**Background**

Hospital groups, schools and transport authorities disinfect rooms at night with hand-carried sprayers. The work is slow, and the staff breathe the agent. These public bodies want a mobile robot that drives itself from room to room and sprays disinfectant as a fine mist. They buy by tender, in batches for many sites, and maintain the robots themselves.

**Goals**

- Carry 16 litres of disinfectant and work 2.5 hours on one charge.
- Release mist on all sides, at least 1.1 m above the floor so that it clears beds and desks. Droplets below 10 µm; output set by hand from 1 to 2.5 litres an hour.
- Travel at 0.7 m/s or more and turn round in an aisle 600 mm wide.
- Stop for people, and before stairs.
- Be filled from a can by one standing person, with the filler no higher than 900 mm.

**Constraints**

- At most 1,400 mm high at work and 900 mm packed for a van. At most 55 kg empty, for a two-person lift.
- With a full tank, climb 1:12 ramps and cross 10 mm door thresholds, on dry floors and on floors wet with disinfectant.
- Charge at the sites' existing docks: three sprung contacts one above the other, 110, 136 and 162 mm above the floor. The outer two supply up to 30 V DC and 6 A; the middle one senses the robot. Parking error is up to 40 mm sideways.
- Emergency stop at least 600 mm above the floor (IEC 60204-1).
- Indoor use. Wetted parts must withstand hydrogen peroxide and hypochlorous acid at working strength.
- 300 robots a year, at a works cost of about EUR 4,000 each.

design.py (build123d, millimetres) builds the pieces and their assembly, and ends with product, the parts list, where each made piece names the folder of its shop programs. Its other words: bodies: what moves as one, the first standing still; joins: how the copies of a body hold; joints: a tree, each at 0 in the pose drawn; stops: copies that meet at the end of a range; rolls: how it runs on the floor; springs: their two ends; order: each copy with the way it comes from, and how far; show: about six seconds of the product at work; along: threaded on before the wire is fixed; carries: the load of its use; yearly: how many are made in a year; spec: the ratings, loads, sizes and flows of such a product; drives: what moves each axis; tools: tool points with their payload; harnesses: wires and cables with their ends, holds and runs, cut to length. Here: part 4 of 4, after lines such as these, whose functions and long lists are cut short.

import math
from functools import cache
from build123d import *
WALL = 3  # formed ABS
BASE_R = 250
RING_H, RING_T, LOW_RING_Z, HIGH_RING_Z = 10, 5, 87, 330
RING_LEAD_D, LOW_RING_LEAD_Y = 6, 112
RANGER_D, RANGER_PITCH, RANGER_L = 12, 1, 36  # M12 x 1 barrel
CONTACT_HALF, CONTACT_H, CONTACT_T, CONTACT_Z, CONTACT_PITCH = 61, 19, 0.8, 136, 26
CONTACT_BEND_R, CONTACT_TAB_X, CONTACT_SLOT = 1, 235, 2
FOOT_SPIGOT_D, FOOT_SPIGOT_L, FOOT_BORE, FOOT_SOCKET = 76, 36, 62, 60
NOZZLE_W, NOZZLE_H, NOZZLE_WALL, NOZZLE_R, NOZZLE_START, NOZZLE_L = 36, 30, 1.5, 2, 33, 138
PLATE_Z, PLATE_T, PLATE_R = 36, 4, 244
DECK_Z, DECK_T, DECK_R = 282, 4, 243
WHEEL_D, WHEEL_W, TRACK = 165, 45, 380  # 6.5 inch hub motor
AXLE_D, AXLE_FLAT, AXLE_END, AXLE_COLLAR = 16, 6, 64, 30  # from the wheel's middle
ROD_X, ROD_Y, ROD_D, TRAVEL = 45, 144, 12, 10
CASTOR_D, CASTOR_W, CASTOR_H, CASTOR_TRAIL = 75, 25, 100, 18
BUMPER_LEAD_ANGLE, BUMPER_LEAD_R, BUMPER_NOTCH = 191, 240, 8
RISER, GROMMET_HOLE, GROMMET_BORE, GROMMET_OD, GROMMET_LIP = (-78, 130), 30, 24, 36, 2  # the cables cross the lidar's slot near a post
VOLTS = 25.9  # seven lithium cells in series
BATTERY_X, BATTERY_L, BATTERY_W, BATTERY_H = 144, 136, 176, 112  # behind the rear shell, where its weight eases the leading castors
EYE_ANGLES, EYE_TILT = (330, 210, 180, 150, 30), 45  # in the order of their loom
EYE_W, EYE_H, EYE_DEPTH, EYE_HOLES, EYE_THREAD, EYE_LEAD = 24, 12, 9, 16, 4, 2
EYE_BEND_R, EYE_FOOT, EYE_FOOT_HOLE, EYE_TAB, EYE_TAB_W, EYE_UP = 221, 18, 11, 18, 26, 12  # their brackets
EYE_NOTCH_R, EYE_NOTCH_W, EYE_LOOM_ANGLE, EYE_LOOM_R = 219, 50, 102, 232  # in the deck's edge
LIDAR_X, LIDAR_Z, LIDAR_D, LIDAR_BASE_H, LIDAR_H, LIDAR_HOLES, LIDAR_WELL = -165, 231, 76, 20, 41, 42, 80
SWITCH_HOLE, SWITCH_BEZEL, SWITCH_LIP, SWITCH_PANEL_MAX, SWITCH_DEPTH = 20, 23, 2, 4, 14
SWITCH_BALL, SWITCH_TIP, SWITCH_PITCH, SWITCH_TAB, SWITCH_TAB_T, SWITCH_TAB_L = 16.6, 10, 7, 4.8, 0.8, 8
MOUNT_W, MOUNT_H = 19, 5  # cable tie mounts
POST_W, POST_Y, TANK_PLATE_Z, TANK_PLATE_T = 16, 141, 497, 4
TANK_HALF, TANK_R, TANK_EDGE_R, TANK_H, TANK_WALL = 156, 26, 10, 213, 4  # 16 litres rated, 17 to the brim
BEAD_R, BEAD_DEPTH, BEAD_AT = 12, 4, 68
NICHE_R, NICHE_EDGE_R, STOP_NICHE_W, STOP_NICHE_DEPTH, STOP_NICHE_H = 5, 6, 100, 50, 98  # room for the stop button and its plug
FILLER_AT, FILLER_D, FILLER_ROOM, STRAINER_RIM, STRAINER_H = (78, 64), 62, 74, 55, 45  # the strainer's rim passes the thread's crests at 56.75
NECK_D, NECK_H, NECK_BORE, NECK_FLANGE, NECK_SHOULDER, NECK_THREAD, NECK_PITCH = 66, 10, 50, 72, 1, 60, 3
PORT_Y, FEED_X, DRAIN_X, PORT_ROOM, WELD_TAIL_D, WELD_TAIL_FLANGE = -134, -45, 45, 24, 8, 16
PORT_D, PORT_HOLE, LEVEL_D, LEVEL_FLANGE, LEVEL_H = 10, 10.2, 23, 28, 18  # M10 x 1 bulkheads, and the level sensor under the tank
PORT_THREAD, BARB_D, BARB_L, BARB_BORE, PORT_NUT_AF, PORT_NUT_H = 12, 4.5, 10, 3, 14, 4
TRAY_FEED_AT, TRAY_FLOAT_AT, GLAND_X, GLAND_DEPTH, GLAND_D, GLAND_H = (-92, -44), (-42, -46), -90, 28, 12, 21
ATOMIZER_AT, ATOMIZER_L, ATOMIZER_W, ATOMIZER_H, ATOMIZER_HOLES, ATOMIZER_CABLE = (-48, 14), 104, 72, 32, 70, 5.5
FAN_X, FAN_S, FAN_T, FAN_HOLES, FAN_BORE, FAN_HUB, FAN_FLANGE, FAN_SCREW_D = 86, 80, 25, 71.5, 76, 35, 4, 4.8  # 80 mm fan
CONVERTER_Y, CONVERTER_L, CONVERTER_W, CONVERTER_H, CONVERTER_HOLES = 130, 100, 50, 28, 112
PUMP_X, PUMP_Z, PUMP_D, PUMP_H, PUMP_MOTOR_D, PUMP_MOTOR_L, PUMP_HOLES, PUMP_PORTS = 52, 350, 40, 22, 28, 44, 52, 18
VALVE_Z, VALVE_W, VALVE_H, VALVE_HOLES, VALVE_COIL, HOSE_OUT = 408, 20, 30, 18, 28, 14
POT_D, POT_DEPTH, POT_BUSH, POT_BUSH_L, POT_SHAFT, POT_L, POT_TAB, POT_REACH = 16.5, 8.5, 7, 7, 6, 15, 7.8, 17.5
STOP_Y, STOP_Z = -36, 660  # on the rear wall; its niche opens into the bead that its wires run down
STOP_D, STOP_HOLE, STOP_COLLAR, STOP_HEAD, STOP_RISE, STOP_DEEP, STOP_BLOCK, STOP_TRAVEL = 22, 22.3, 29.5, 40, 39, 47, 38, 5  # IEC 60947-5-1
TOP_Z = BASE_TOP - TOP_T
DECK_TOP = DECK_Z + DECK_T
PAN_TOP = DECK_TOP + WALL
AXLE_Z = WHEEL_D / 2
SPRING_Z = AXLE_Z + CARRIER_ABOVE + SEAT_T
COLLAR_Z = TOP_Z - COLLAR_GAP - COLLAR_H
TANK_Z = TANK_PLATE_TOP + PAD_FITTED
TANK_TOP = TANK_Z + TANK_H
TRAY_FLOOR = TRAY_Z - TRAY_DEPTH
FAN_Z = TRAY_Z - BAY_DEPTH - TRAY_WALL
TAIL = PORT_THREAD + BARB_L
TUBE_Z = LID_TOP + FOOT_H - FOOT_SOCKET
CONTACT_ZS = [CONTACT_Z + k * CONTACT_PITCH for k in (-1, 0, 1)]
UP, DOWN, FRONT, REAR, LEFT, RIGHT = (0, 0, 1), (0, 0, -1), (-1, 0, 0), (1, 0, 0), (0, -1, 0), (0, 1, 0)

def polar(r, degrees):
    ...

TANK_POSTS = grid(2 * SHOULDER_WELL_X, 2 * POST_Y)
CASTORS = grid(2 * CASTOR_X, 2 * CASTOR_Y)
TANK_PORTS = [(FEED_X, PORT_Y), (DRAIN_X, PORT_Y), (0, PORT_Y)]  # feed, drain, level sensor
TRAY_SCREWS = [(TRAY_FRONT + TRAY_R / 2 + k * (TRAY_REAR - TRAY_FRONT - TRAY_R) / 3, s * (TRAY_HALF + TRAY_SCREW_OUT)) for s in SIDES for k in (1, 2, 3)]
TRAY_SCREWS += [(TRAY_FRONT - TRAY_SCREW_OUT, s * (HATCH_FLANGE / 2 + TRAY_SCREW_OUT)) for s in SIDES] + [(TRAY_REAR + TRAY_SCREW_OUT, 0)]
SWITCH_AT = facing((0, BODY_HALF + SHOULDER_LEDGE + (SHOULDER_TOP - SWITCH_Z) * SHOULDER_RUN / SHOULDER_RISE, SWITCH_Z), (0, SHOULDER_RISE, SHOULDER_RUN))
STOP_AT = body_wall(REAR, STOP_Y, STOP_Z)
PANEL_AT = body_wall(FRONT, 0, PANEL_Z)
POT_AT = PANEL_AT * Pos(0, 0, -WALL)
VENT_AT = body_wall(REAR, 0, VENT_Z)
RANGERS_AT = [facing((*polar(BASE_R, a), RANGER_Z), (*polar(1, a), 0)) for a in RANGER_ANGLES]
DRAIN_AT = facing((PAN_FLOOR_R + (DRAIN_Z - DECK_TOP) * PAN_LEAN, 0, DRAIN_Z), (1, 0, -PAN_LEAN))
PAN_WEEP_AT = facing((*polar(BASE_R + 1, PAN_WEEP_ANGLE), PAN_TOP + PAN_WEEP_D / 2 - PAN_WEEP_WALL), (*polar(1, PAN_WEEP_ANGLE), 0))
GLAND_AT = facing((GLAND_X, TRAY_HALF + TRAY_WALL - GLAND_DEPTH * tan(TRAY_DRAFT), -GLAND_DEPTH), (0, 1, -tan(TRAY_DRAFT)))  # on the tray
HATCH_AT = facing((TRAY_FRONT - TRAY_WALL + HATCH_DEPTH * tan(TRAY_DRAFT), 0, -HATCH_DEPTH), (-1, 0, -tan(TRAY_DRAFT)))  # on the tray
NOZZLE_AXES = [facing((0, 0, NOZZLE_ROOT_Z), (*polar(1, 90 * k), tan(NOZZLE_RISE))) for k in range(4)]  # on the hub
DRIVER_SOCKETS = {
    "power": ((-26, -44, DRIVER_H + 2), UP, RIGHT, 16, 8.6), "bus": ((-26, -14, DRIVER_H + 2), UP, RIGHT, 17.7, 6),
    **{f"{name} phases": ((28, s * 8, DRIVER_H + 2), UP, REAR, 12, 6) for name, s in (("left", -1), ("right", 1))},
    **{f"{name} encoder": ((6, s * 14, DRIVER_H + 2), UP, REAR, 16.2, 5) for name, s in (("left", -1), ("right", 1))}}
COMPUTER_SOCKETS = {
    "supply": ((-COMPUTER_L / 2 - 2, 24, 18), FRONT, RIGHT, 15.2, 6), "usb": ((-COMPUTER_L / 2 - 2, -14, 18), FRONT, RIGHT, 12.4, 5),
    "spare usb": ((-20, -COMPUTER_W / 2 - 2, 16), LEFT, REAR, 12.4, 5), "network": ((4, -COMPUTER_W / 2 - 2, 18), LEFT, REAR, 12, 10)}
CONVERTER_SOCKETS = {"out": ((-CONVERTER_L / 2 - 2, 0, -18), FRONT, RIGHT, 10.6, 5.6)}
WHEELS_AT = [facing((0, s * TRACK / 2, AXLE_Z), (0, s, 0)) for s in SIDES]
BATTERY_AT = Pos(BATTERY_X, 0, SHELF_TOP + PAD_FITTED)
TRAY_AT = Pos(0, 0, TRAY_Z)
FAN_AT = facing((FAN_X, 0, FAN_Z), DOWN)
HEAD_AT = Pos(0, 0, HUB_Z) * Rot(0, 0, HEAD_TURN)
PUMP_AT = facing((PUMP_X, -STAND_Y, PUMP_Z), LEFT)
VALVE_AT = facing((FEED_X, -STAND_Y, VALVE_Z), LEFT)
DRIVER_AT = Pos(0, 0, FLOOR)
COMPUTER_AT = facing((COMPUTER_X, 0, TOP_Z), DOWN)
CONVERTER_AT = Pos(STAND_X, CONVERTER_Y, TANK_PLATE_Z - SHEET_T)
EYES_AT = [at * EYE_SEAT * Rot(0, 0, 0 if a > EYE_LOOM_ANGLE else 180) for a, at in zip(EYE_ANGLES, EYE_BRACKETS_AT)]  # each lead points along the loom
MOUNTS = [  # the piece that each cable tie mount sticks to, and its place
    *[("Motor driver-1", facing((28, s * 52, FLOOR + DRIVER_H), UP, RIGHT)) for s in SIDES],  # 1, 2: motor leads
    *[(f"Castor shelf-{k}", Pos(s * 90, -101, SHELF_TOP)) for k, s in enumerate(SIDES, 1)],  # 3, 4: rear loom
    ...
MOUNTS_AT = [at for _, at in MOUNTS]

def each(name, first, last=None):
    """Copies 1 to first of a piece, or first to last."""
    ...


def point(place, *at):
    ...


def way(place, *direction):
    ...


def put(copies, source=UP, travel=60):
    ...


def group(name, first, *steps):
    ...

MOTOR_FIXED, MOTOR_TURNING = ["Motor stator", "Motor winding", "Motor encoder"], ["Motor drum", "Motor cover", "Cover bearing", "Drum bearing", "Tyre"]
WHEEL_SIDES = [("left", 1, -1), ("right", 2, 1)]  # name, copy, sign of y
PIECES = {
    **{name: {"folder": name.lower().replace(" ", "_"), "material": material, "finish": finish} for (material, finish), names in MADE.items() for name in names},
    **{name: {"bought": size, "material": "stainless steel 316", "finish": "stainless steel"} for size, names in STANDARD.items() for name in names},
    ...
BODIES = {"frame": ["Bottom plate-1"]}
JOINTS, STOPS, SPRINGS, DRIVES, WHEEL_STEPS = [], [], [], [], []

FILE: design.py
for side, k, s in WHEEL_SIDES:
    lower, upper = each("Lower bush", 2 * k - 1, 2 * k), each("Upper bush", 2 * k - 1, 2 * k)
    fixed, turning, screws = [f"{n}-{k}" for n in MOTOR_FIXED], [f"{n}-{k}" for n in MOTOR_TURNING], each("Cap screw", 4 * k - 3, 4 * k)
    BODIES[f"{side} carrier"] = [f"Wheel carrier-{k}", f"Axle cap-{k}", *lower, *upper, *each("Seat washer", 2 * k - 1, 2 * k), *screws, *fixed]
    BODIES[f"{side} wheel"] = turning
    JOINTS += [{"name": f"{side} suspension", "type": "slide", "on": "frame", "moves": f"{side} carrier", "at": [ROD_X, s * ROD_Y, AXLE_Z], "axis": UP, "range": [-TRAVEL, TRAVEL]},
               {"name": f"{side} wheel", "type": "hinge", "on": f"{side} carrier", "moves": f"{side} wheel", "at": [0, s * TRACK / 2, AXLE_Z], "axis": LEFT}]
    STOPS += [{"joint": f"{side} suspension", "at": -TRAVEL, "between": [lower[1], f"Stop ring-{2 * k}"]},
              {"joint": f"{side} suspension", "at": TRAVEL, "between": [f"Axle cap-{k}", f"Buffer-{k}"]}]
    SPRINGS += [{"copy": copy, "from": ["frame", [x, s * ROD_Y, COLLAR_Z]], "to": [f"{side} carrier", [x, s * ROD_Y, SPRING_Z]]}
                for copy, x in zip(each("Spring", 2 * k - 1, 2 * k), (-ROD_X, ROD_X))]
    DRIVES += [{"joint": f"{side} wheel", "by": [f"Motor stator-{k}", f"Motor drum-{k}"], "rated": 5, "peak": 15, "speed": 487}]  # 0.7 m/s
    WHEEL_STEPS += [group(f"{side} drive", f"Wheel carrier-{k}", put(lower, DOWN, 40), put(upper, UP, 40), put(fixed + turning), put(f"Axle cap-{k}"), put(screws)),
                    put(f"@{side} drive", UP, 260)]
for k, (x, y) in enumerate(sorted(CASTORS), 1):
    BODIES[f"castor fork {k}"], BODIES[f"castor wheel {k}"] = [f"Castor fork-{k}"], [f"Castor wheel-{k}"]
    JOINTS += [{"name": f"castor swivel {k}", "type": "hinge", "on": "frame", "moves": f"castor fork {k}", "at": [x, y, CASTOR_H], "axis": UP},
               {"name": f"castor roll {k}", "type": "hinge", "on": f"castor fork {k}", "moves": f"castor wheel {k}", "at": [x + CASTOR_TRAIL, y, CASTOR_D / 2], "axis": LEFT}]
BODIES |= {"knob": ["Knob-1", "Potentiometer shaft-1"], "fan": ["Fan rotor-1"], "lidar": ["Lidar head-1"], "stop button": ["Stop button head-1"], "rocker": ["Power rocker-1"],
           "cap": ["Filler cap-1"], "head": ["Mist tube-1", "Head hub-1", *each("Nozzle sleeve", 4), *each("Nozzle", 4)]}
JOINTS += [
    {"name": "knob", "type": "hinge", "on": "frame", "moves": "knob", "at": point(PANEL_AT), "axis": way(PANEL_AT, *DOWN), "range": [-150, 150]},
    {"name": "fan", "type": "hinge", "on": "frame", "moves": "fan", "at": point(FAN_AT), "axis": UP},
    {"name": "lidar", "type": "hinge", "on": "frame", "moves": "lidar", "at": [LIDAR_X, 0, LIDAR_Z + LIDAR_BASE_H], "axis": UP},
    {"name": "stop button", "type": "slide", "on": "frame", "moves": "stop button", "at": point(STOP_AT, 0, 0, STOP_RISE), "axis": way(STOP_AT, *DOWN), "range": [0, STOP_TRAVEL]},
    {"name": "power", "type": "hinge", "on": "frame", "moves": "rocker", "at": point(SWITCH_AT), "axis": REAR, "range": [0, 2 * SWITCH_TIP]},
    {"name": "filler cap", "type": "screw", "on": "frame", "moves": "cap", "at": [*FILLER_AT, TANK_TOP + NECK_H], "axis": UP, "pitch": NECK_PITCH, "range": [0, 1080], "comes_out": True},
    {"name": "head", "type": "turn-slide", "on": "frame", "moves": "head", "at": [0, 0, TUBE_Z], "axis": UP, "range": {"slide": [0, FOOT_SOCKET + 8], "turn": [-180, 180]}, "comes_out": True,
     "holds_by": ["O-ring-1", "Mist tube-1"]},  # turned by hand to aim the nozzles, pulled out for packing
]
DRIVES += [{"joint": "fan", "by": ["Fan frame-1", "Fan rotor-1"], "rated": 0.004, "peak": 0.008, "speed": 18000},
           {"joint": "lidar", "by": ["Lidar base-1", "Lidar head-1"], "rated": 0.005, "peak": 0.015, "speed": 3600}]

JOINS = [
    *[[f"{name}-{k}", f"Wheel carrier-{(k + 1) // 2}", "glue"] for name in ("Lower bush", "Upper bush") for k in range(1, 5)],  # retaining compound, cured on the rods
    *[[f"Collar-{k}", f"Guide rod-{k}", "clamp"] for k in range(1, 5)],  # they hold the springs, so the top plate goes on and off unloaded
    *[[boss, "Front shell-1", "glue"] for boss in each("Side boss", 4) + each("Nose boss", 2) + each("Cheek boss", 2)],
    *[[boss, "Rear shell-1", "glue"] for boss in each("Side boss", 5, 8)],
    *[[boss, "Shoulder-1", "glue"] for boss in each("Shoulder boss", 2) + each("Mirrored shoulder boss", 2)],
    *[[strip, "Front shell-1", "glue"] for strip in each("Charging contact", 3)],
    *[[f"Ranger horn-{k}", f"Ranger bezel-{k}", "glue"] for k in (1, 2, 3)],
    ["Ranger bezel-1", "Front shell-1", "glue"], ["Weep tube-1", "Skirt-1", "glue"],
    *[[f"Tie mount-{k}", host, "glue"] for k, (host, _) in enumerate(MOUNTS, 1)],
    *[[insert, "Tank-1", "press"] for insert in each("Insert", 4) + each("Lid insert", 4)],
    ["Ledge gasket-1", "Tank cover-1", "glue"], ["Vent hood-1", "Housing-1", "glue"], ["Shoulder seal-1", "Housing-1", "glue"], ["Shoulder seal-1", "Shoulder-1", "glue"],
    ["Hatch neck-1", "Tray-1", "weld"],  # with the covers off and the tray pumped back, its cap opens discs, floats and bath to the hand
    *[[copy, "Tank-1", "weld"] for copy in each("Tank tail", 2) + ["Filler neck-1"]],  # spin-welded from outside
    *[[grommet, other, "press"] for grommet in each("Gauge grommet", 2) for other in ("Tank-1", "Sight gauge-1")],
    *[[copy, "Board stand-1", "press"] for copy in each("Board nut", 4)],  # clinched after plating
    *[[copy, "Pump stand-1", "press"] for copy in each("Pump nut", 2)],
    *[[f"Stop ring-{k}", f"Guide rod-{k}", "press"] for k in range(1, 5)],
    *[[f"Nozzle sleeve-{k}", other, "glue"] for k in range(1, 5) for other in ("Head hub-1", f"Nozzle-{k}")],  # solvent cement
    ["Battery pad-1", "Castor shelf-2", "glue"], ["Power switch-1", "Shoulder-1", "snap"], ["Safety edge-1", "Bottom plate-1", "glue"],
    ["Light strip-1", "Front shell-1", "glue"], ["Light strip-2", "Rear shell-1", "glue"], ["Light ring-1", "Skirt-1", "glue"], ["Strainer-1", "Filler neck-1", "rests"],
    ["Control plate-1", "Housing-1", "glue"], ["Level window-1", "Tank cover-1", "glue"], ["Knob-1", "Potentiometer shaft-1", "press"],
    ["Lid gasket-1", "Lid-1", "glue"], ["Head hub-1", "Mist tube-1", "glue"],
    ["Tube foot-1", "Lid-1", "glue"],  # an elastic glue seals it; its screws take the load
    ["O-ring-1", "Tube foot-1", "press"],
]


def laid_round(strip):
    return {"put": [strip], "in_place": "wound"}


def bezel_group(k):
    return group(f"bezel {k}", f"Ranger bezel-{k}", put(f"Ranger horn-{k}", way(RANGERS_AT[k - 1], *UP), 20))


def floor_sensor_steps(k):
    eye, pair = EYES_AT[k - 1], (2 * k - 1, 2 * k)
    return [group(f"floor sensor {k}", f"Floor sensor bracket-{k}", put(f"Floor sensor-{k}", way(eye, *UP), 20), put(each("Floor sensor screw", *pair), way(eye, *DOWN), 20)),
            put(f"@floor sensor {k}", DOWN, 30), put(each("Deck screw", *pair), DOWN, 20)]


MIST_UNIT = [  # built, wired and leak-tested on the bench
    group("pump", "Pump stand-1", put(each("Pump nut", 2), RIGHT, 20), put(["Pump-1", "Valve-1", "Tie mount-14"], LEFT, 80),
          put(each("Pump screw", 2), LEFT, 40), put(each("Valve screw", 2), RIGHT, 20)),
    group("board stand", "Board stand-1", put(each("Board nut", 4), LEFT, 20)),
    group("tray", "Tray-1", *[put(f"Hatch {part}-1", way(HATCH_AT, *UP), 20) for part in ("neck", "cap")],
          put(["Atomizer-1", "Bulkhead-1", "Tray float switch-1"], UP, 190), put(each("Sealing washer", 2) + each("Port nut", 2), DOWN, 30),
          put(each("Atomizer screw", 2), DOWN, 20), put("Gland-1", way(GLAND_AT, *UP), 30), put("Gland nut-1", way(GLAND_AT, *DOWN), 15),
          put(["Fan frame-1", "Fan rotor-1"], DOWN, 150), put(each("Fan screw", 4))),
    group("tank", "Tank-1", put(each("Insert", 4) + each("Tank tail", 2), DOWN, 20), put(["Filler neck-1", *each("Lid insert", 4)], UP, 20),
          put(each("Gauge grommet", 2), FRONT, 30), put(["Sight gauge-1", "Gauge float-1"], FRONT, 30)),
    group("wet side", "Tank plate-1", put(each("Tank post", 4) + ["Baffle-1"], DOWN), put(each("Post screw", 5, 8)), put(each("Baffle screw", 2), DOWN),
          put(each("Housing standoff", 2), LEFT, 20), put(each("Housing standoff", 3, 4), RIGHT, 20),
          put("Tank pad-1"), put(each("Tank spacer", 4) + ["Chimney gasket-1", "Level sensor-1", "Gel face-1"]), put("@tank"), put(each("Large washer", 9, 12), DOWN), put(each("Tank screw", 4), DOWN),
          put("Tray gasket-1", DOWN, 220), put("@tray", DOWN, 220), *[put(each(name, len(TRAY_SCREWS)), DOWN, 220) for name in ("Tray spacer", "Washer", "Tray screw")],
          put("@pump", DOWN, 220), put("@board stand", DOWN, 220), put("Converter-1", RIGHT), put(each("Stand screw", 2) + each("Converter screw", 2), DOWN, 220),
          put(each("Board standoff", 7, 10), RIGHT, 20), put("Mist board-1", RIGHT), put(each("Board screw", 7, 10), RIGHT)),
    group("pan", "Skirt-1", put("Drain coupling-1", way(DRAIN_AT, *UP)), put("Port nut-3", way(DRAIN_AT, *DOWN), 30), put("Weep tube-1", way(PAN_WEEP_AT, *UP)),
          put(each("Tie mount", 10, 11)), laid_round("Light ring-1")),
    group("mist unit", "Deck-1", put(["Grommet-2", *each("Tie mount", 16, 23)]), put("Tie mount-24", DOWN), *[step for k in range(1, 6) for step in floor_sensor_steps(k)],
          put("@pan"), put(each("Pan spacer", 4)), put(each("Pan washer", 4)), put("@wet side"), put(each("Post screw", 4), DOWN, 25)),
]
ORDER = [
    {"put": ["Bottom plate-1"]},
    put(each("Frame bar", 4) + each("Guide rod", 4)),
    put(each("Large washer", 4), DOWN, 25), put(each("Bottom screw", 8) + each("Rod screw", 4), DOWN, 25),
    put(each("Shelf spacer", 8) + ["Motor driver-1"]), put(each("Driver screw", 4) + each("Tie mount", 2)),
    *[step for k in (1, 2) for step in (
        group(f"castors {k}", f"Castor shelf-{k}", *[put([f"Castor {part}-{n}" for part in ("plate", "fork", "wheel")], DOWN) for n in (2 * k - 1, 2 * k)],
              put(each("Castor screw", 8 * k - 7, 8 * k), DOWN, 110)),
        put(f"@castors {k}", UP, 260))],
    put(each("Shelf screw", 8), DOWN, 90), put(["Nose bracket-1", *each("Shell angle", 2)], UP, 80), put(each("Nose screw", 2) + each("Angle screw", 2)),
    put(each("Stop ring", 4), UP, 220),
    *WHEEL_STEPS,
    *[put(each(name, 4), UP, 120) for name in ("Seat washer", "Spring", "Collar")],
    put("Battery pad-1"), put("Battery-1", UP, 160), put("Battery strap-1", UP, 160), put(each("Washer", 10, 13), UP, 160), put(each("Strap screw", 4), UP, 160),
    put(each("Board standoff", 6) + each("Tie mount", 3, 6) + ["Tie mount-9"], UP, 180),
    put(each("Tie mount", 7, 8), FRONT, 160),
    put("Base board-1", UP, 180), put(each("Board screw", 6), UP, 180),
    put("Safety edge-1", DOWN), put(each("Skid", 2), DOWN), put(each("Skid screw", 4), DOWN),
    group("lidar", "Lidar cradle-1", put(["Lidar base-1", "Lidar head-1"]), put(each("Lidar screw", 4), DOWN, 20)),
    group("top", "Top plate-1", put(each("Slot post", 4)), put(each("Slot screw", 4), DOWN, 25), put(each("Stop post", 2), DOWN), put(each("Stop post screw", 2)),
          put(each("Buffer", 2), DOWN, 20), put("Grommet-1"), put("@lidar", DOWN), put(each("Ranger bracket", 2) + ["Computer-1"], DOWN),
          put(each("Cradle screw", 4) + each("Bracket screw", 4) + each("Computer screw", 4), DOWN),
          *[put(copy, (0, s * out, 0), 40) for _, k, s in WHEEL_SIDES for copy, out in ((f"Ranger-{k + 1}", 1), (f"Ranger nut-{k}", -1), (f"Ranger nut-{k + 2}", 1))]),
    put("@top", UP, 180), put(each("Large washer", 5, 8)), put(each("Top screw", 4) + each("Rod screw", 5, 8)),
    *MIST_UNIT,
    put("@mist unit"), put(each("Pan spacer", 5, 8)), put(each("Pan washer", 5, 8)), put(each("Slot screw", 5, 8)),
    group("front shell", "Front shell-1", put(each("Side boss", 4) + each("Nose boss", 2) + each("Cheek boss", 2) + ["Tie mount-15"], REAR, 250),
          put(each("Charging contact", 3), FRONT, 40), laid_round("Light strip-1"),
          bezel_group(1), put("@bezel 1", FRONT), put("Ranger-1", REAR, 20), put("Ranger nut-5", REAR, 30)),
    put("@front shell", FRONT, 260), put(each("Shell screw", 8), FRONT),
    group("rear shell", "Rear shell-1", put(each("Side boss", 5, 8), FRONT, 250), laid_round("Light strip-2")),
    put("@rear shell", REAR, 260), put(each("Shell screw", 9, 12), REAR),
    *[step for _, k, s in WHEEL_SIDES for step in (bezel_group(k + 1), put(f"@bezel {k + 1}", (0, s, 0), 20))],  # screwed on with thread lock until the lip meets the shells
    group("shoulder", "Shoulder-1", put(["Shoulder boss-1", "Mirrored shoulder boss-1"], RIGHT, 40), put(["Shoulder boss-2", "Mirrored shoulder boss-2"], LEFT, 40),
          put(["Power switch-1", "Power rocker-1"], way(SWITCH_AT, *UP), 40)),
    group("housing", "Housing-1", put("Tie mount-12", REAR, 20), put("Tie mount-13", RIGHT, 20), put("@shoulder", UP, 230),
          {"put": ["Shoulder seal-1"], "in_place": "poured"},  # on a jig that holds both by their screw holes
          put("Vent hood-1", way(VENT_AT, *UP), 30), put(["Potentiometer-1", "Potentiometer shaft-1"], way(PANEL_AT, *DOWN), 30),
          *[put(copy, way(PANEL_AT, *UP), 30) for copy in ("Potentiometer nut-1", "Control plate-1", "Knob-1")]),
    put("@housing", UP, 400), put(each("Shoulder screw", 2), LEFT), put(each("Shoulder screw", 3, 4), RIGHT),
    group("cover", "Tank cover-1", put("Level window-1", REAR, 30), put("Ledge gasket-1", UP, 20),
          put(["Stop button body-1", "Stop button head-1"], way(STOP_AT, *UP), 30), *[put(f"Stop button {name}-1", way(STOP_AT, *DOWN), 30) for name in ("nut", "contacts")]),
    put("@cover", UP, 200), put(each("Lid spacer", 4), UP, 20),
    group("lid", "Lid-1", put("Tube foot-1"), put(each("Foot screw", 4), DOWN), put("Lid gasket-1", DOWN), put("O-ring-1", UP, 30)),
    put("@lid"), put(each("Lid washer", 4), UP, 20), put(each("Lid screw", 4), UP, 20), put("Strainer-1"), put("Filler cap-1", UP, 20),
    group("head", "Head hub-1", *[put(f"{name}-{k}", way(HEAD_AT * at, *UP)) for k, at in enumerate(NOZZLE_AXES, 1) for name in ("Nozzle sleeve", "Nozzle")],
          put("Mist tube-1", DOWN, 30)),
    put("@head", UP, 80),
]


# ---- Wiring and hoses
def base_plug(ref, **more):
    return {"board": "Base board-1", "ref": ref, **more}


def mist_plug(ref, **more):
    return {"board": "Mist board-1", "ref": ref, **more}


def end(copy, by, at, out, **more):
    return {"on": copy, "by": by, "at": list(at), "out": list(out), **more}


def socket_end(copy, by, place, socket, **more):
    return end(copy, by, point(place, *socket[0]), way(place, *socket[1]), row=way(place, *socket[2]), **more)


def tie(copy, at, along):
    return {"tie": copy, "at": list(at), "along": list(along)}


def mount_tie(k, bundle):
    return tie(f"Tie mount-{k}", point(MOUNTS_AT[k - 1], 0, 0, MOUNT_H + bundle / 2), way(MOUNTS_AT[k - 1], *REAR))


def post_tie(k, z, bundle):
    x, y = TANK_POSTS[k - 1]
    return tie(f"Tank post-{k}", (x - math.copysign(POST_W + bundle, x) / 2, y, z), UP)


def wires(start, stop, size, amps, cores, first_pin=1):
    """Pin to pin, from that pin of the first end on; cores: net -> colour."""
    return [[net, f"{start}.{first_pin + k}", f"{stop}.{1 + k}", f"{size} {colour}", amps] for k, (net, colour) in enumerate(cores.items())]


def harness(name, after, ends, runs, holds=None, **lines):
    return {"name": name, "after": after, "ends": ends, "holds": holds or {}, "runs": runs, **lines}


def hose(name, start, stop, *way_between):
    """start, stop: a copy, the tip of its hose tail, and the way that points. The hose is pushed over the barb."""
    ends = {key: end(copy, "fitting", Vector(tip) - 0.6 * BARB_L * Vector(out), out) for key, (copy, tip, out) in (("inlet", start), ("outlet", stop))}
    return harness(name, "Post screw-1", ends, [["inlet", *way_between, "outlet"]], cables=[{"kind": "silicone hose 6x4", "d": 6, "from": "inlet", "to": "outlet"}])


TANK_TAIL_Z, VALVE_TAIL, PUMP_TAIL = TANK_Z - TAIL, VALVE_H / 2 + BARB_L, PUMP_D / 2 + 2 + BARB_L
LIGHT_CORES = {"+24V": "orange", "LIGHT": "blue"}
STRIP_LEAD_X = math.sqrt((BASE_R - RING_T) ** 2 - LOW_RING_LEAD_Y ** 2)
FRONT_STRIP_PLUG, REAR_STRIP_PLUG, BATTERY_PLUG, STOP_PLUG = [-216, 100, 125], [150, -140, 128], [160, -112, 150], [140, STOP_Y, TANK_TOP - STOP_NICHE_H + 8]
RS485 = {"A": "white", "B": "green"}
STOP_CORES = {"LOOP": "yellow", "STOP": "grey"}
EITHER_FEED = "either feed socket serves: both have 15 A behind the stop relay"


def inline(by, at, out, mates, **more):
    return {"by": by, "at": at, "out": list(out), "mates": mates, **more}


def ranger_end(k):
    return end(f"Ranger-{k}", "M8 4", point(RANGERS_AT[k - 1], 0, 0, -RANGER_L), way(RANGERS_AT[k - 1], *DOWN))


def over_eye(k):
    return [*polar(EYE_LOOM_R, EYE_ANGLES[k - 1]), DECK_TOP + EYE_TAB]


def cable(kind, d, start, stop, amps, cores, first_pin=1):
    """Pin to pin, from that pin on; cores: net -> colour."""
    return {"kind": kind, "d": d, "from": start, "to": stop, "cores": [[net, str(pin), str(pin), colour, amps] for pin, (net, colour) in enumerate(cores.items(), first_pin)]}


RANGER_CABLE = {"kind": "4x0.14 screened cable", "d": 3.6, "from": "board", "to": "ranger",
                "cores": [["+5V", "1", "1", "brown", 0.03], ["GND", "2", "3", "blue", 0.03], ["A", "3", "2", "white", 0.01], ["B", "4", "4", "black", 0.01]]}

# Rails. FUSED: the battery, 25.9 V, behind 20 A on AWG12, 16 A at work; charged with 6 A through 7.5 A and a relay that the dock's pilot pulls.
#   +24V: FUSED through 3 A and the power switch, 1.5 A: computer (which feeds the lidar by USB), light rings, both boards' +5V and +3V3.
#   SENSE (safety edge, buzzer) and LOOP (stop button): +24V through 0.5 A each.
#   DRIVE and MIST, 15 A each on AWG14: FUSED through the stop relay, 30 A 30 V DC. It closes once a resistor has charged them, and its output is watched.
#   The controller closes the precharge relay for 0.5 s at most; if they haven't risen by then, both relays stay open. A 0.2 A PTC guards the resistor besides.
#   +48V: MIST through the mist board's high-side switch and the converter, 4 A. WET: MIST through 1.5 A, for pump, valve and the fan's +12V.
# Stop button: it feeds the coils of stop and precharge relay, each pulled by a transistor of its own, and, as a second channel, the driver's enable input.
# Safety edge: the driver's forward limit input, and the controller. A bump stops travel ahead and the mist; the robot backs off.
# Hub motors, their Hall sensors and encoders: motor driver, by the two motor harnesses. It holds each motor to 8 A without end and 30 A for 2 s,
#   travels at 0.7 m/s at most (backward: 0.2), ramps by 0.7 m/s2 and stops by 1.0; without supply or enable it shorts the phases and so brakes the wheels.
# Rangers: +5V and RS485 from the base board. Its buzzer warns before the mist starts.
# RS485: terminated and biased on the base board alone. Light rings: its low-side switch, chopped to their rated 0.5 A.
# Floor sensors: +5V and an input each, held low while the floor is within 520 (400 on the level). A drop of 85, a lost echo or a broken lead stops travel that way.
# Pump: bridge on the mist board. Valve: its low-side switch, in series with the tray's upper float. Both are chopped to a mean of 24 V.
# Knob, tray float and tank level: its inputs. The knob sets the atomizer's share of each 4 s, 0.8 to 3 litres an hour, and the fan's speed by its PWM wire.
HARNESSES = [
    *[harness(f"{side.title()} motor", "Safety edge-1",
              {"motor": end(f"Motor stator-{k}", "lead", point(WHEELS_AT[k - 1], 0, 0, -AXLE_END), (0, -s, 0)),
               "phases": socket_end("Motor driver-1", "MR30", DRIVER_AT, DRIVER_SOCKETS[f"{side} phases"], keyed="tied on its own side"),
               "encoder": socket_end("Motor driver-1", "JST PH 7", DRIVER_AT, DRIVER_SOCKETS[f"{side} encoder"], keyed="tied on its own side")},
              [{"via": ["motor", 100, "tie"], "cover": "sleeve"}, ["tie", 80, [28, s * 22, 108], "phases"], ["tie", 75, [14, s * 26, 100], "encoder"]], {"tie": mount_tie(k, 8)},
              wires=wires("motor", "phases", "AWG16 silicone", 8, {"U": "yellow", "V": "green", "W": "blue"})
              + wires("motor", "encoder", "AWG28 silicone", 0.05, {"SENSOR 5V": "red", "GND": "black", "HALL U": "yellow", "HALL V": "green", "HALL W": "blue",
                                                                   "TRACK A": "white", "TRACK B": "grey"}, 4))
      for side, k, s in WHEEL_SIDES],
    harness("Driver feed", "Safety edge-1", {"board": base_plug("J2", keyed=EITHER_FEED), "driver": socket_end("Motor driver-1", "XT60", DRIVER_AT, DRIVER_SOCKETS["power"])},
            [{"via": ["board", 180, [-85, -62, 175], [-35, -48, 135], "driver"], "cover": "twisted"}], wires=wires("board", "driver", "AWG14 silicone", 12, {"GND": "black", "DRIVE": "red"})),
    harness("Driver bus", "Safety edge-1",
            {"board": base_plug("J9", keyed="wired pin to pin: either way round serves"), "driver": socket_end("Motor driver-1", "JST XH 6", DRIVER_AT, DRIVER_SOCKETS["bus"])},
            [["board", 170, [-70, -38, 160], [-32, -18, 125], "driver"]],
            cables=[cable("5x0.14 screened cable", 4, "board", "driver", 0.05, {**RS485, "GND": "brown", "STOP": "grey", "EDGE": "yellow"})]),
    harness("Rear loom", "Safety edge-1",
            {"board": base_plug("J1", keyed="female, where the feeds' are male"), "light": base_plug("J15"),
             "pack": inline("XT60", BATTERY_PLUG, FRONT, "Battery.plug"), "strip": inline("JST SM 2", REAR_STRIP_PLUG, FRONT, "Rear light strip.plug")},
            [["board", 150, [-168, -92, 170], [-135, -102, 135], "front"], ["light", 80, [-132, -91, 140], [-115, -98, 118], "front"],
             {"via": ["front", 182, "rear"], "cover": "braid"}, ["rear", 75, "pack"], ["rear", 70, "strip"]],
            {"front": mount_tie(3, 9), "rear": mount_tie(4, 9)},
            wires=wires("board", "pack", "AWG12 silicone", 16, {"GND": "black", "BATTERY": "red"}) + wires("light", "strip", "AWG24", 0.15, LIGHT_CORES)),
    harness("Battery", "Slot screw-5", {"plug": inline("XT60", BATTERY_PLUG, REAR, "Rear loom.pack"), "pack": end("Battery-1", "lead", point(BATTERY_AT, 50, -BATTERY_W / 2, 90), LEFT)},
            [["pack", 80, [198, -112, 178], "plug"]], wires=wires("plug", "pack", "AWG12 silicone", 16, {"GND": "black", "BATTERY": "red"})),
    harness("Computer", "Top screw-1", {"board": base_plug("J8", keyed="wired pin to pin: either way round serves"), "computer": socket_end("Computer-1", "JST XH 5", COMPUTER_AT, COMPUTER_SOCKETS["supply"])},
            [{"via": ["board", 145, [-100, -23, 205], "computer"], "cover": "twisted"}],
            wires=wires("board", "computer", "AWG24", 0.7, {"+24V": "orange", "GND": "black", "TX>RX": "white", "RX>TX": "green"}) + [["GND", "board.5", "computer.5", "AWG24 black", 0.1]]),
    # Each shell is wired on the bench and has one plug; its loop lets it stand 250 mm off
    harness("Front loom", "Ranger nut-5",
            {"board": base_plug("J4", after="@front shell"), "ranger": ranger_end(1), "ring": inline("JST SM 2", FRONT_STRIP_PLUG, UP, "Front light strip.plug"),
             **{name: end(f"Charging contact-{k}", "spade 6.3", (1 - CONTACT_TAB_X, CONTACT_HALF - CONTACT_T / 2, CONTACT_ZS[k - 1]), REAR) for k, name in enumerate(("minus", "pilot", "plus"), 1)}},
            [["minus", 90, [-208, 75, 116], "shell"], ["pilot", 80, [-208, 75, 138], "shell"], ["plus", 80, [-208, 75, 160], "shell"],
             ["ring", 38, "shell"], ["ranger", 170, [-162, 25, 198], [-200, 80, 176], "shell"],
             {"via": ["shell", 330, [-168, 150, 165], [-140, 110, 200], [-135, 45, 205], [-140, -5, 185], [-172, 5, 172], "board"], "cover": "braid"}],
            {"shell": mount_tie(15, 8)},
            wires=[["CHARGE", "board.6", "plus.1", "AWG18 silicone red", 6], ["PILOT", "board.7", "pilot.1", "AWG18 silicone yellow", 0.05], ["GND", "board.8", "minus.1", "AWG18 silicone black", 6]]
            + wires("board", "ring", "AWG24", 0.15, LIGHT_CORES, 9), cables=[RANGER_CABLE]),
    harness("Front light strip", "Light strip-1",
            {"plug": inline("JST SM 2", FRONT_STRIP_PLUG, DOWN, "Front loom.ring", fitted_in_place=True), "ring": end("Light strip-1", "lead", (-STRIP_LEAD_X, LOW_RING_LEAD_Y, LOW_RING_Z), REAR)},
            [["ring", 35, "plug"]], wires=wires("plug", "ring", "AWG24", 0.15, LIGHT_CORES)),
    harness("Rear light strip", "Light strip-2",
            {"plug": inline("JST SM 2", REAR_STRIP_PLUG, REAR, "Rear loom.strip", fitted_in_place=True), "ring": end("Light strip-2", "lead", (STRIP_LEAD_X, -LOW_RING_LEAD_Y, LOW_RING_Z), FRONT)},
            [["ring", 55, "tape"], {"via": ["tape", 250, [180, -140, 205], [150, -150, 215], [145, -160, 175], [178, -152, 145], "plug"], "cover": "twisted"}],
            {"tape": {"by": "tape", "on": "Rear shell-1", "at": [*polar(BASE_R - WALL - 2, -31), 130], "along": UP}}, wires=wires("plug", "ring", "AWG24", 0.15, LIGHT_CORES)),
    *[harness(f"{side.title()} ranger", "Ranger nut-2", {"board": base_plug(f"J{11 + k}", keyed="either ranger socket serves: they share one bus"), "ranger": ranger_end(k + 1)},
              [["board", 145, [-172, s * 88, 145], "shelf", 105, "bar", 160, [-96, s * 171, 198], [-45, s * 164, 203], "ranger"]],
              {"shelf": mount_tie(4 + k, 4), "bar": mount_tie(6 + k, 4)}, cables=[RANGER_CABLE]) for side, k, s in WHEEL_SIDES],
    # The floor sensors' leads lie on the deck, in the skirt's hollow rim, and go down beside the riser
    harness("Floor sensors", "Deck screw-10",
            {"board": base_plug("J7", after="Slot screw-5"),
             **{f"eye{k}": end(f"Floor sensor-{k}", "lead", point(at, EYE_W / 2, 0, EYE_LEAD), way(at, *REAR)) for k, at in enumerate(EYES_AT, 1)}},
            [["eye1", 95, "tie16", 145, "tie17", 145, "tie18", 170, over_eye(2), "tie19", 130, over_eye(3), "tie20", 170, over_eye(4), "tie21"],
             ["eye2", 51, "tie19"], ["eye3", 51, "tie20"], ["eye4", 95, "tie21"], ["eye5", 75, "tie22", 125, "tie23"],
             *[[name, 135, [*polar(EYE_LOOM_R, EYE_LOOM_ANGLE + s * 4), DECK_TOP], [*polar(EYE_NOTCH_R - 5, EYE_LOOM_ANGLE), DECK_Z - 6], "tie24"] for name, s in (("tie21", 1), ("tie23", -1))],
             {"via": ["tie24", 245, [-60, 142, 272], [-72, 130, TOP_Z], [-85, 95, 195], [-101, 56, 165], "board"], "cover": "braid"}],
            {f"tie{k}": mount_tie(k, bundle) for k, bundle in enumerate((3, 3, 3, 4, 5, 6, 3, 3, 7), 16)},
            cables=[{"kind": "3x0.08 cable", "d": 2.4, "from": "board", "to": f"eye{k}",
                     "cores": [[net, str(3 * k - 3 + pin), str(pin), colour, 0.03] for pin, (net, colour) in enumerate((("+5V", "brown"), ("GND", "blue"), (f"FLOOR{k}", "black")), 1)]}
                    for k in range(1, 6)]),
    harness("Safety edge", "Safety edge-1", {"board": base_plug("J6"), "edge": end("Safety edge-1", "lead", (*polar(BUMPER_LEAD_R, BUMPER_LEAD_ANGLE), PLATE_Z), UP)},
            [{"via": ["edge", 160, [-230, -45, 100], [-210, -45, 148], "board"], "cover": "sleeve"}], wires=wires("board", "edge", "AWG24", 0.1, {"SENSE": "orange", "EDGE": "yellow"})),
    harness("Lidar", "Top screw-1", {"lidar": end("Lidar base-1", "lead", (LIDAR_X + LIDAR_D / 2, 0, LIDAR_Z + 6), REAR),
                                     "computer": socket_end("Computer-1", "USB-A", COMPUTER_AT, COMPUTER_SOCKETS["usb"])},
            [["lidar", 62, "computer"]], cables=[{"kind": "USB cable", "d": 3.5, "from": "lidar", "to": "computer", "amps": 0.5}]),
    harness("Riser", "Slot screw-5", {"feed": base_plug("J3", keyed=EITHER_FEED), "signals": base_plug("J10"), "power": mist_plug("J1"), "control": mist_plug("J3")},
            [["feed", 150, [-105, 12, 168], [-85, 50, 130], "shelf"], ["signals", 115, [-95, 52, 150], "shelf"],
             {"via": ["shelf", 295, [-84, 134, 145], [*RISER, TOP_Z - 10], [*RISER, PAN_TOP], "post"], "cover": "braid"},
             ["post", 130, [-85, 155, 420], "power"], ["post", 105, [-95, 148, 398], "control"]],
            {"shelf": mount_tie(9, 9), "post": post_tie(3, 365, 9)},
            wires=wires("feed", "power", "AWG14 silicone", 8.5, {"GND": "black", "MIST": "red"})
            + wires("signals", "control", "AWG22", 1.5, {"SWITCH": "red", "+24V": "orange", "GND": "brown", "LIGHT": "blue", "STOP": "grey"}),
            cables=[cable("2x0.14 screened cable", 3.2, "signals", "control", 0.05, RS485, 6)]),
    harness("Upper light ring", "Post screw-1", {"board": mist_plug("J8", fitted_in_place=True), "ring": end("Light ring-1", "lead", (0, BASE_R - RING_T, HIGH_RING_Z), LEFT, row=REAR, pitch=3)},
            [["ring", 140, [-2, 210, 330], [-10, 165, 325], "board"]], wires=wires("board", "ring", "AWG24", 0.25, LIGHT_CORES)),
    harness("Atomizer", "Gland nut-1",
            {"discs": end("Atomizer-1", "lead", (GLAND_X, ATOMIZER_AT[1], TRAY_FLOOR + ATOMIZER_H), UP),
             "supply": socket_end("Converter-1", "XT30", CONVERTER_AT, CONVERTER_SOCKETS["out"], fitted_in_place=True, after="Converter screw-1")},
            [["discs", 135, "gland", 65, "supply"]], {"gland": {"by": "Gland-1", "at": point(TRAY_AT * GLAND_AT, 0, 0, 7), "along": way(GLAND_AT, *UP)}},
            cables=[cable("2x0.75 flex cable", ATOMIZER_CABLE, "supply", "discs", 3.8, {"GND": "blue", "+48V": "brown"})]),
    harness("Converter", "Post screw-1", {"board": mist_plug("J2", keyed="male, where the riser's is female"), "converter": end("Converter-1", "lead", point(CONVERTER_AT, CONVERTER_L / 2, 0, -14), REAR)},
            [["converter", 110, [78, 140, 462], [65, 158, 432], "board"]], wires=wires("board", "converter", "AWG14 silicone", 8, {"GND": "black", "FOG": "red"})),
    harness("Fan", "Post screw-1", {"board": mist_plug("J5"), "fan": end("Fan frame-1", "lead", (FAN_X + FAN_S / 4, FAN_S / 2, FAN_Z - FAN_T + FAN_FLANGE / 2), RIGHT)},
            [{"via": ["fan", 150, [102, 115, 408], [85, 145, 400], "board"], "cover": "sleeve"}],
            wires=wires("board", "fan", "AWG26", 0.2, {"GND": "black", "+12V": "yellow", "TACHO": "green", "PWM": "blue"})),
    harness("Wet side", "Post screw-1",
            {"board": mist_plug("J4", fitted_in_place=True), "pump": end("Pump-1", "lead", point(PUMP_AT, 0, 0, -PUMP_MOTOR_L), RIGHT),
             "valve": end("Valve-1", "lead", point(VALVE_AT, VALVE_W / 2 + VALVE_COIL, 0, HOSE_OUT), REAR),
             "tank": end("Level sensor-1", "lead", (*TANK_PORTS[2], TANK_Z - LEVEL_H), DOWN),
             "tray": end("Tray float switch-1", "lead", (*TRAY_FLOAT_AT, TRAY_FLOOR - TAIL), DOWN)},
            [["board", 145, [55, 145, 328], [80, 110, 303], "first"], {"via": ["first", 105, "second"], "cover": "spiral"}, ["first", 145, "pump"], ["first", 190, [40, 0, 300], [-20, -38, 302], "tray"],
             {"via": ["second", 180, [98, -90, 335], [95, -108, 385], "stand"], "cover": "spiral"}, ["stand", 65, "valve"], ["stand", 115, "tank"]],
            {"first": mount_tie(10, 6), "second": mount_tie(11, 5), "stand": mount_tie(14, 5)},
            wires=[wire for pin, unit, cores in ((1, "pump", {"PUMP1": "violet", "PUMP2": "grey"}), (3, "valve", {"ARMED": "orange", "VALVE": "blue"}),
                                                 (5, "tray", {"ARMED": "orange", "WET": "red", "TRAY": "yellow", "GND": "black"}),
                                                 (9, "tank", {"+3V3": "red", "TANK": "white", "GND": "black"}))
                   for wire in wires("board", unit, "AWG24", 0.25, cores, pin)]),
    # Knob and power switch are wired on the housing; their loops let it rise 100 mm before they are unplugged
    harness("Knob", "Knob-1", {"board": mist_plug("J6"), "pot": end("Potentiometer-1", "solder", point(POT_AT, 0, -POT_REACH, -3.55), DOWN, row=RIGHT, pitch=5)},
            [{"via": ["board", 300, [-45, 140, 330], [-55, 95, 315], [-115, 80, 320], [-155, 100, 370], "tie", 90, "pot"], "cover": "twisted"}], {"tie": mount_tie(12, 3)},
            wires=wires("board", "pot", "AWG26", 0.01, {"GND": "black", "KNOB": "white", "+3V3": "red"})),
    harness("Power switch", "Knob-1",
            {"board": mist_plug("J7"), "switch": end("Power switch-1", "spade 4.8", point(SWITCH_AT, 0, 0, -SWITCH_DEPTH - 1), way(SWITCH_AT, *DOWN), row=way(SWITCH_AT, *RIGHT), pitch=SWITCH_PITCH)},
            [["board", 270, [60, 152, 345], [45, 178, 310], [85, 182, 302], [115, 180, 330], [116, 181, 372], "tie"], ["tie", 120, [35, 182, 360], [8, 175, 355], "switch"]], {"tie": mount_tie(13, 4)},
            wires=wires("board", "switch", "AWG20", 1.5, {"SWITCH": "red", "+24V": "orange"})),
    # The stop button's loop lies in the tank's niche, where it is unplugged with the cover raised 120 mm
    harness("Stop lead", "Post screw-1", {"board": mist_plug("J10"), "plug": inline("JST SM 2", STOP_PLUG, RIGHT, "Stop button.plug")},
            [{"via": ["board", 105, [90, 150, 385], "post", 280, [140, 90, 470], [156, -30, 475], "low", 68, "high"], "cover": "twisted"}, ["high", 125, [154, -55, 626], [153, -13, 628], [143, -4, 630], "plug"]],
            {"post": post_tie(4, 430, 3), **{name: {"by": "tape", "on": "Tank-1", "at": [TANK_HALF - BEAD_DEPTH + 2, -BEAD_AT, z], "along": UP} for name, z in (("low", 525), ("high", 590))}},
            wires=wires("board", "plug", "AWG24", 0.1, STOP_CORES)),
    harness("Stop button", "Stop button contacts-1",
            {"plug": inline("JST SM 2", STOP_PLUG, LEFT, "Stop lead.plug"),
             **{name: end("Stop button contacts-1", "ferrule", point(STOP_AT, s * STOP_BLOCK / 2, 0, 8 - STOP_DEEP), (0, s, 0)) for name, s in (("in", 1), ("out", -1))}},
            [{"via": ["plug", 130, [145, STOP_Y - 40, 650], [145, STOP_Y - 22, 700], "fork"], "cover": "twisted"},
             *[["fork", 80, [116, STOP_Y + s * 18, 692], [122, STOP_Y + s * 38, 675], name] for name, s in (("in", 1), ("out", -1))]],
            {"fork": {"at": [128, STOP_Y, 700], "along": FRONT}},
            wires=[["LOOP", "plug.1", "in.1", "AWG22 yellow", 0.1], ["STOP", "plug.2", "out.1", "AWG22 grey", 0.1]]),
    hose("Feed hose", ("Tank tail-1", (FEED_X, PORT_Y, TANK_TAIL_Z), DOWN), ("Valve-1", point(VALVE_AT, 0, VALVE_TAIL, HOSE_OUT), UP), 68),
    hose("Suction hose", ("Valve-1", point(VALVE_AT, 0, -VALVE_TAIL, HOSE_OUT), DOWN), ("Pump-1", point(PUMP_AT, -PUMP_TAIL, PUMP_PORTS / 2, HOSE_OUT), FRONT), 88),
    hose("Delivery hose", ("Pump-1", point(PUMP_AT, -PUMP_TAIL, -PUMP_PORTS / 2, HOSE_OUT), FRONT), ("Bulkhead-1", (*TRAY_FEED_AT, TRAY_FLOOR - TAIL), DOWN), 195, [-55, -110, 322], [-85, -72, 298]),
    hose("Drain hose", ("Tank tail-2", (DRAIN_X, PORT_Y, TANK_TAIL_Z), DOWN), ("Drain coupling-1", point(DRAIN_AT, 0, 0, -TAIL), way(DRAIN_AT, *DOWN)),
         320, [80, -130, 435], [115, -100, 385], [130, -45, 345], [165, -5, 327]),
]
product = {
    "name": "Atomizing disinfection robot",
    "yearly": 300,
    "pieces": PIECES,
    "bodies": BODIES,
    "joins": JOINS,
    "joints": JOINTS,
    "stops": STOPS,
    "springs": SPRINGS,
    "drives": DRIVES,
    "rolls": {"along": FRONT, "wheels": [["left wheel", "Tyre-1"], ["right wheel", "Tyre-2"], *[[f"castor roll {k}", f"Castor wheel-{k}"] for k in range(1, 5)]]},
    "tools": [{"on": "Tank-1", "at": [0, 0, TANK_Z + TANK_H / 2], "payload_kg": 16}],
    "carries": [{"on": ["Tank-1"], "newtons": 160}],
    "order": ORDER,
    "harnesses": HARNESSES,
    "show": [
        {"light": True, "seconds": 0.5},
        {"move": {"knob": 150, "lidar": 360, "fan": 720}, "seconds": 1},
        {"move": {"roll": 600, "lidar": 1440, "fan": 3600}, "seconds": 2},
        {"move": {"left suspension": 8, "right suspension": 8}, "seconds": 0.4},
        {"move": {"left suspension": 0, "right suspension": 0}, "seconds": 0.4},
        {"move": {"roll": 0, "lidar": 2520, "fan": 6480, "knob": 0}, "seconds": 2},
    ],
    "spec": {
        "size": [505, 510, 1255],
        "grams": 46000,
        "volts": VOLTS, "watts": 260, "run_hours": 2.5,
        "flows": [{"of": "air", "bar": 0.0004, "in": [FAN_X, 0, FAN_Z + 10], "out": point(HEAD_AT * NOZZLE_AXES[0], 0, 0, NOZZLE_START + NOZZLE_L - 5), "bore": 12}],
    },
}
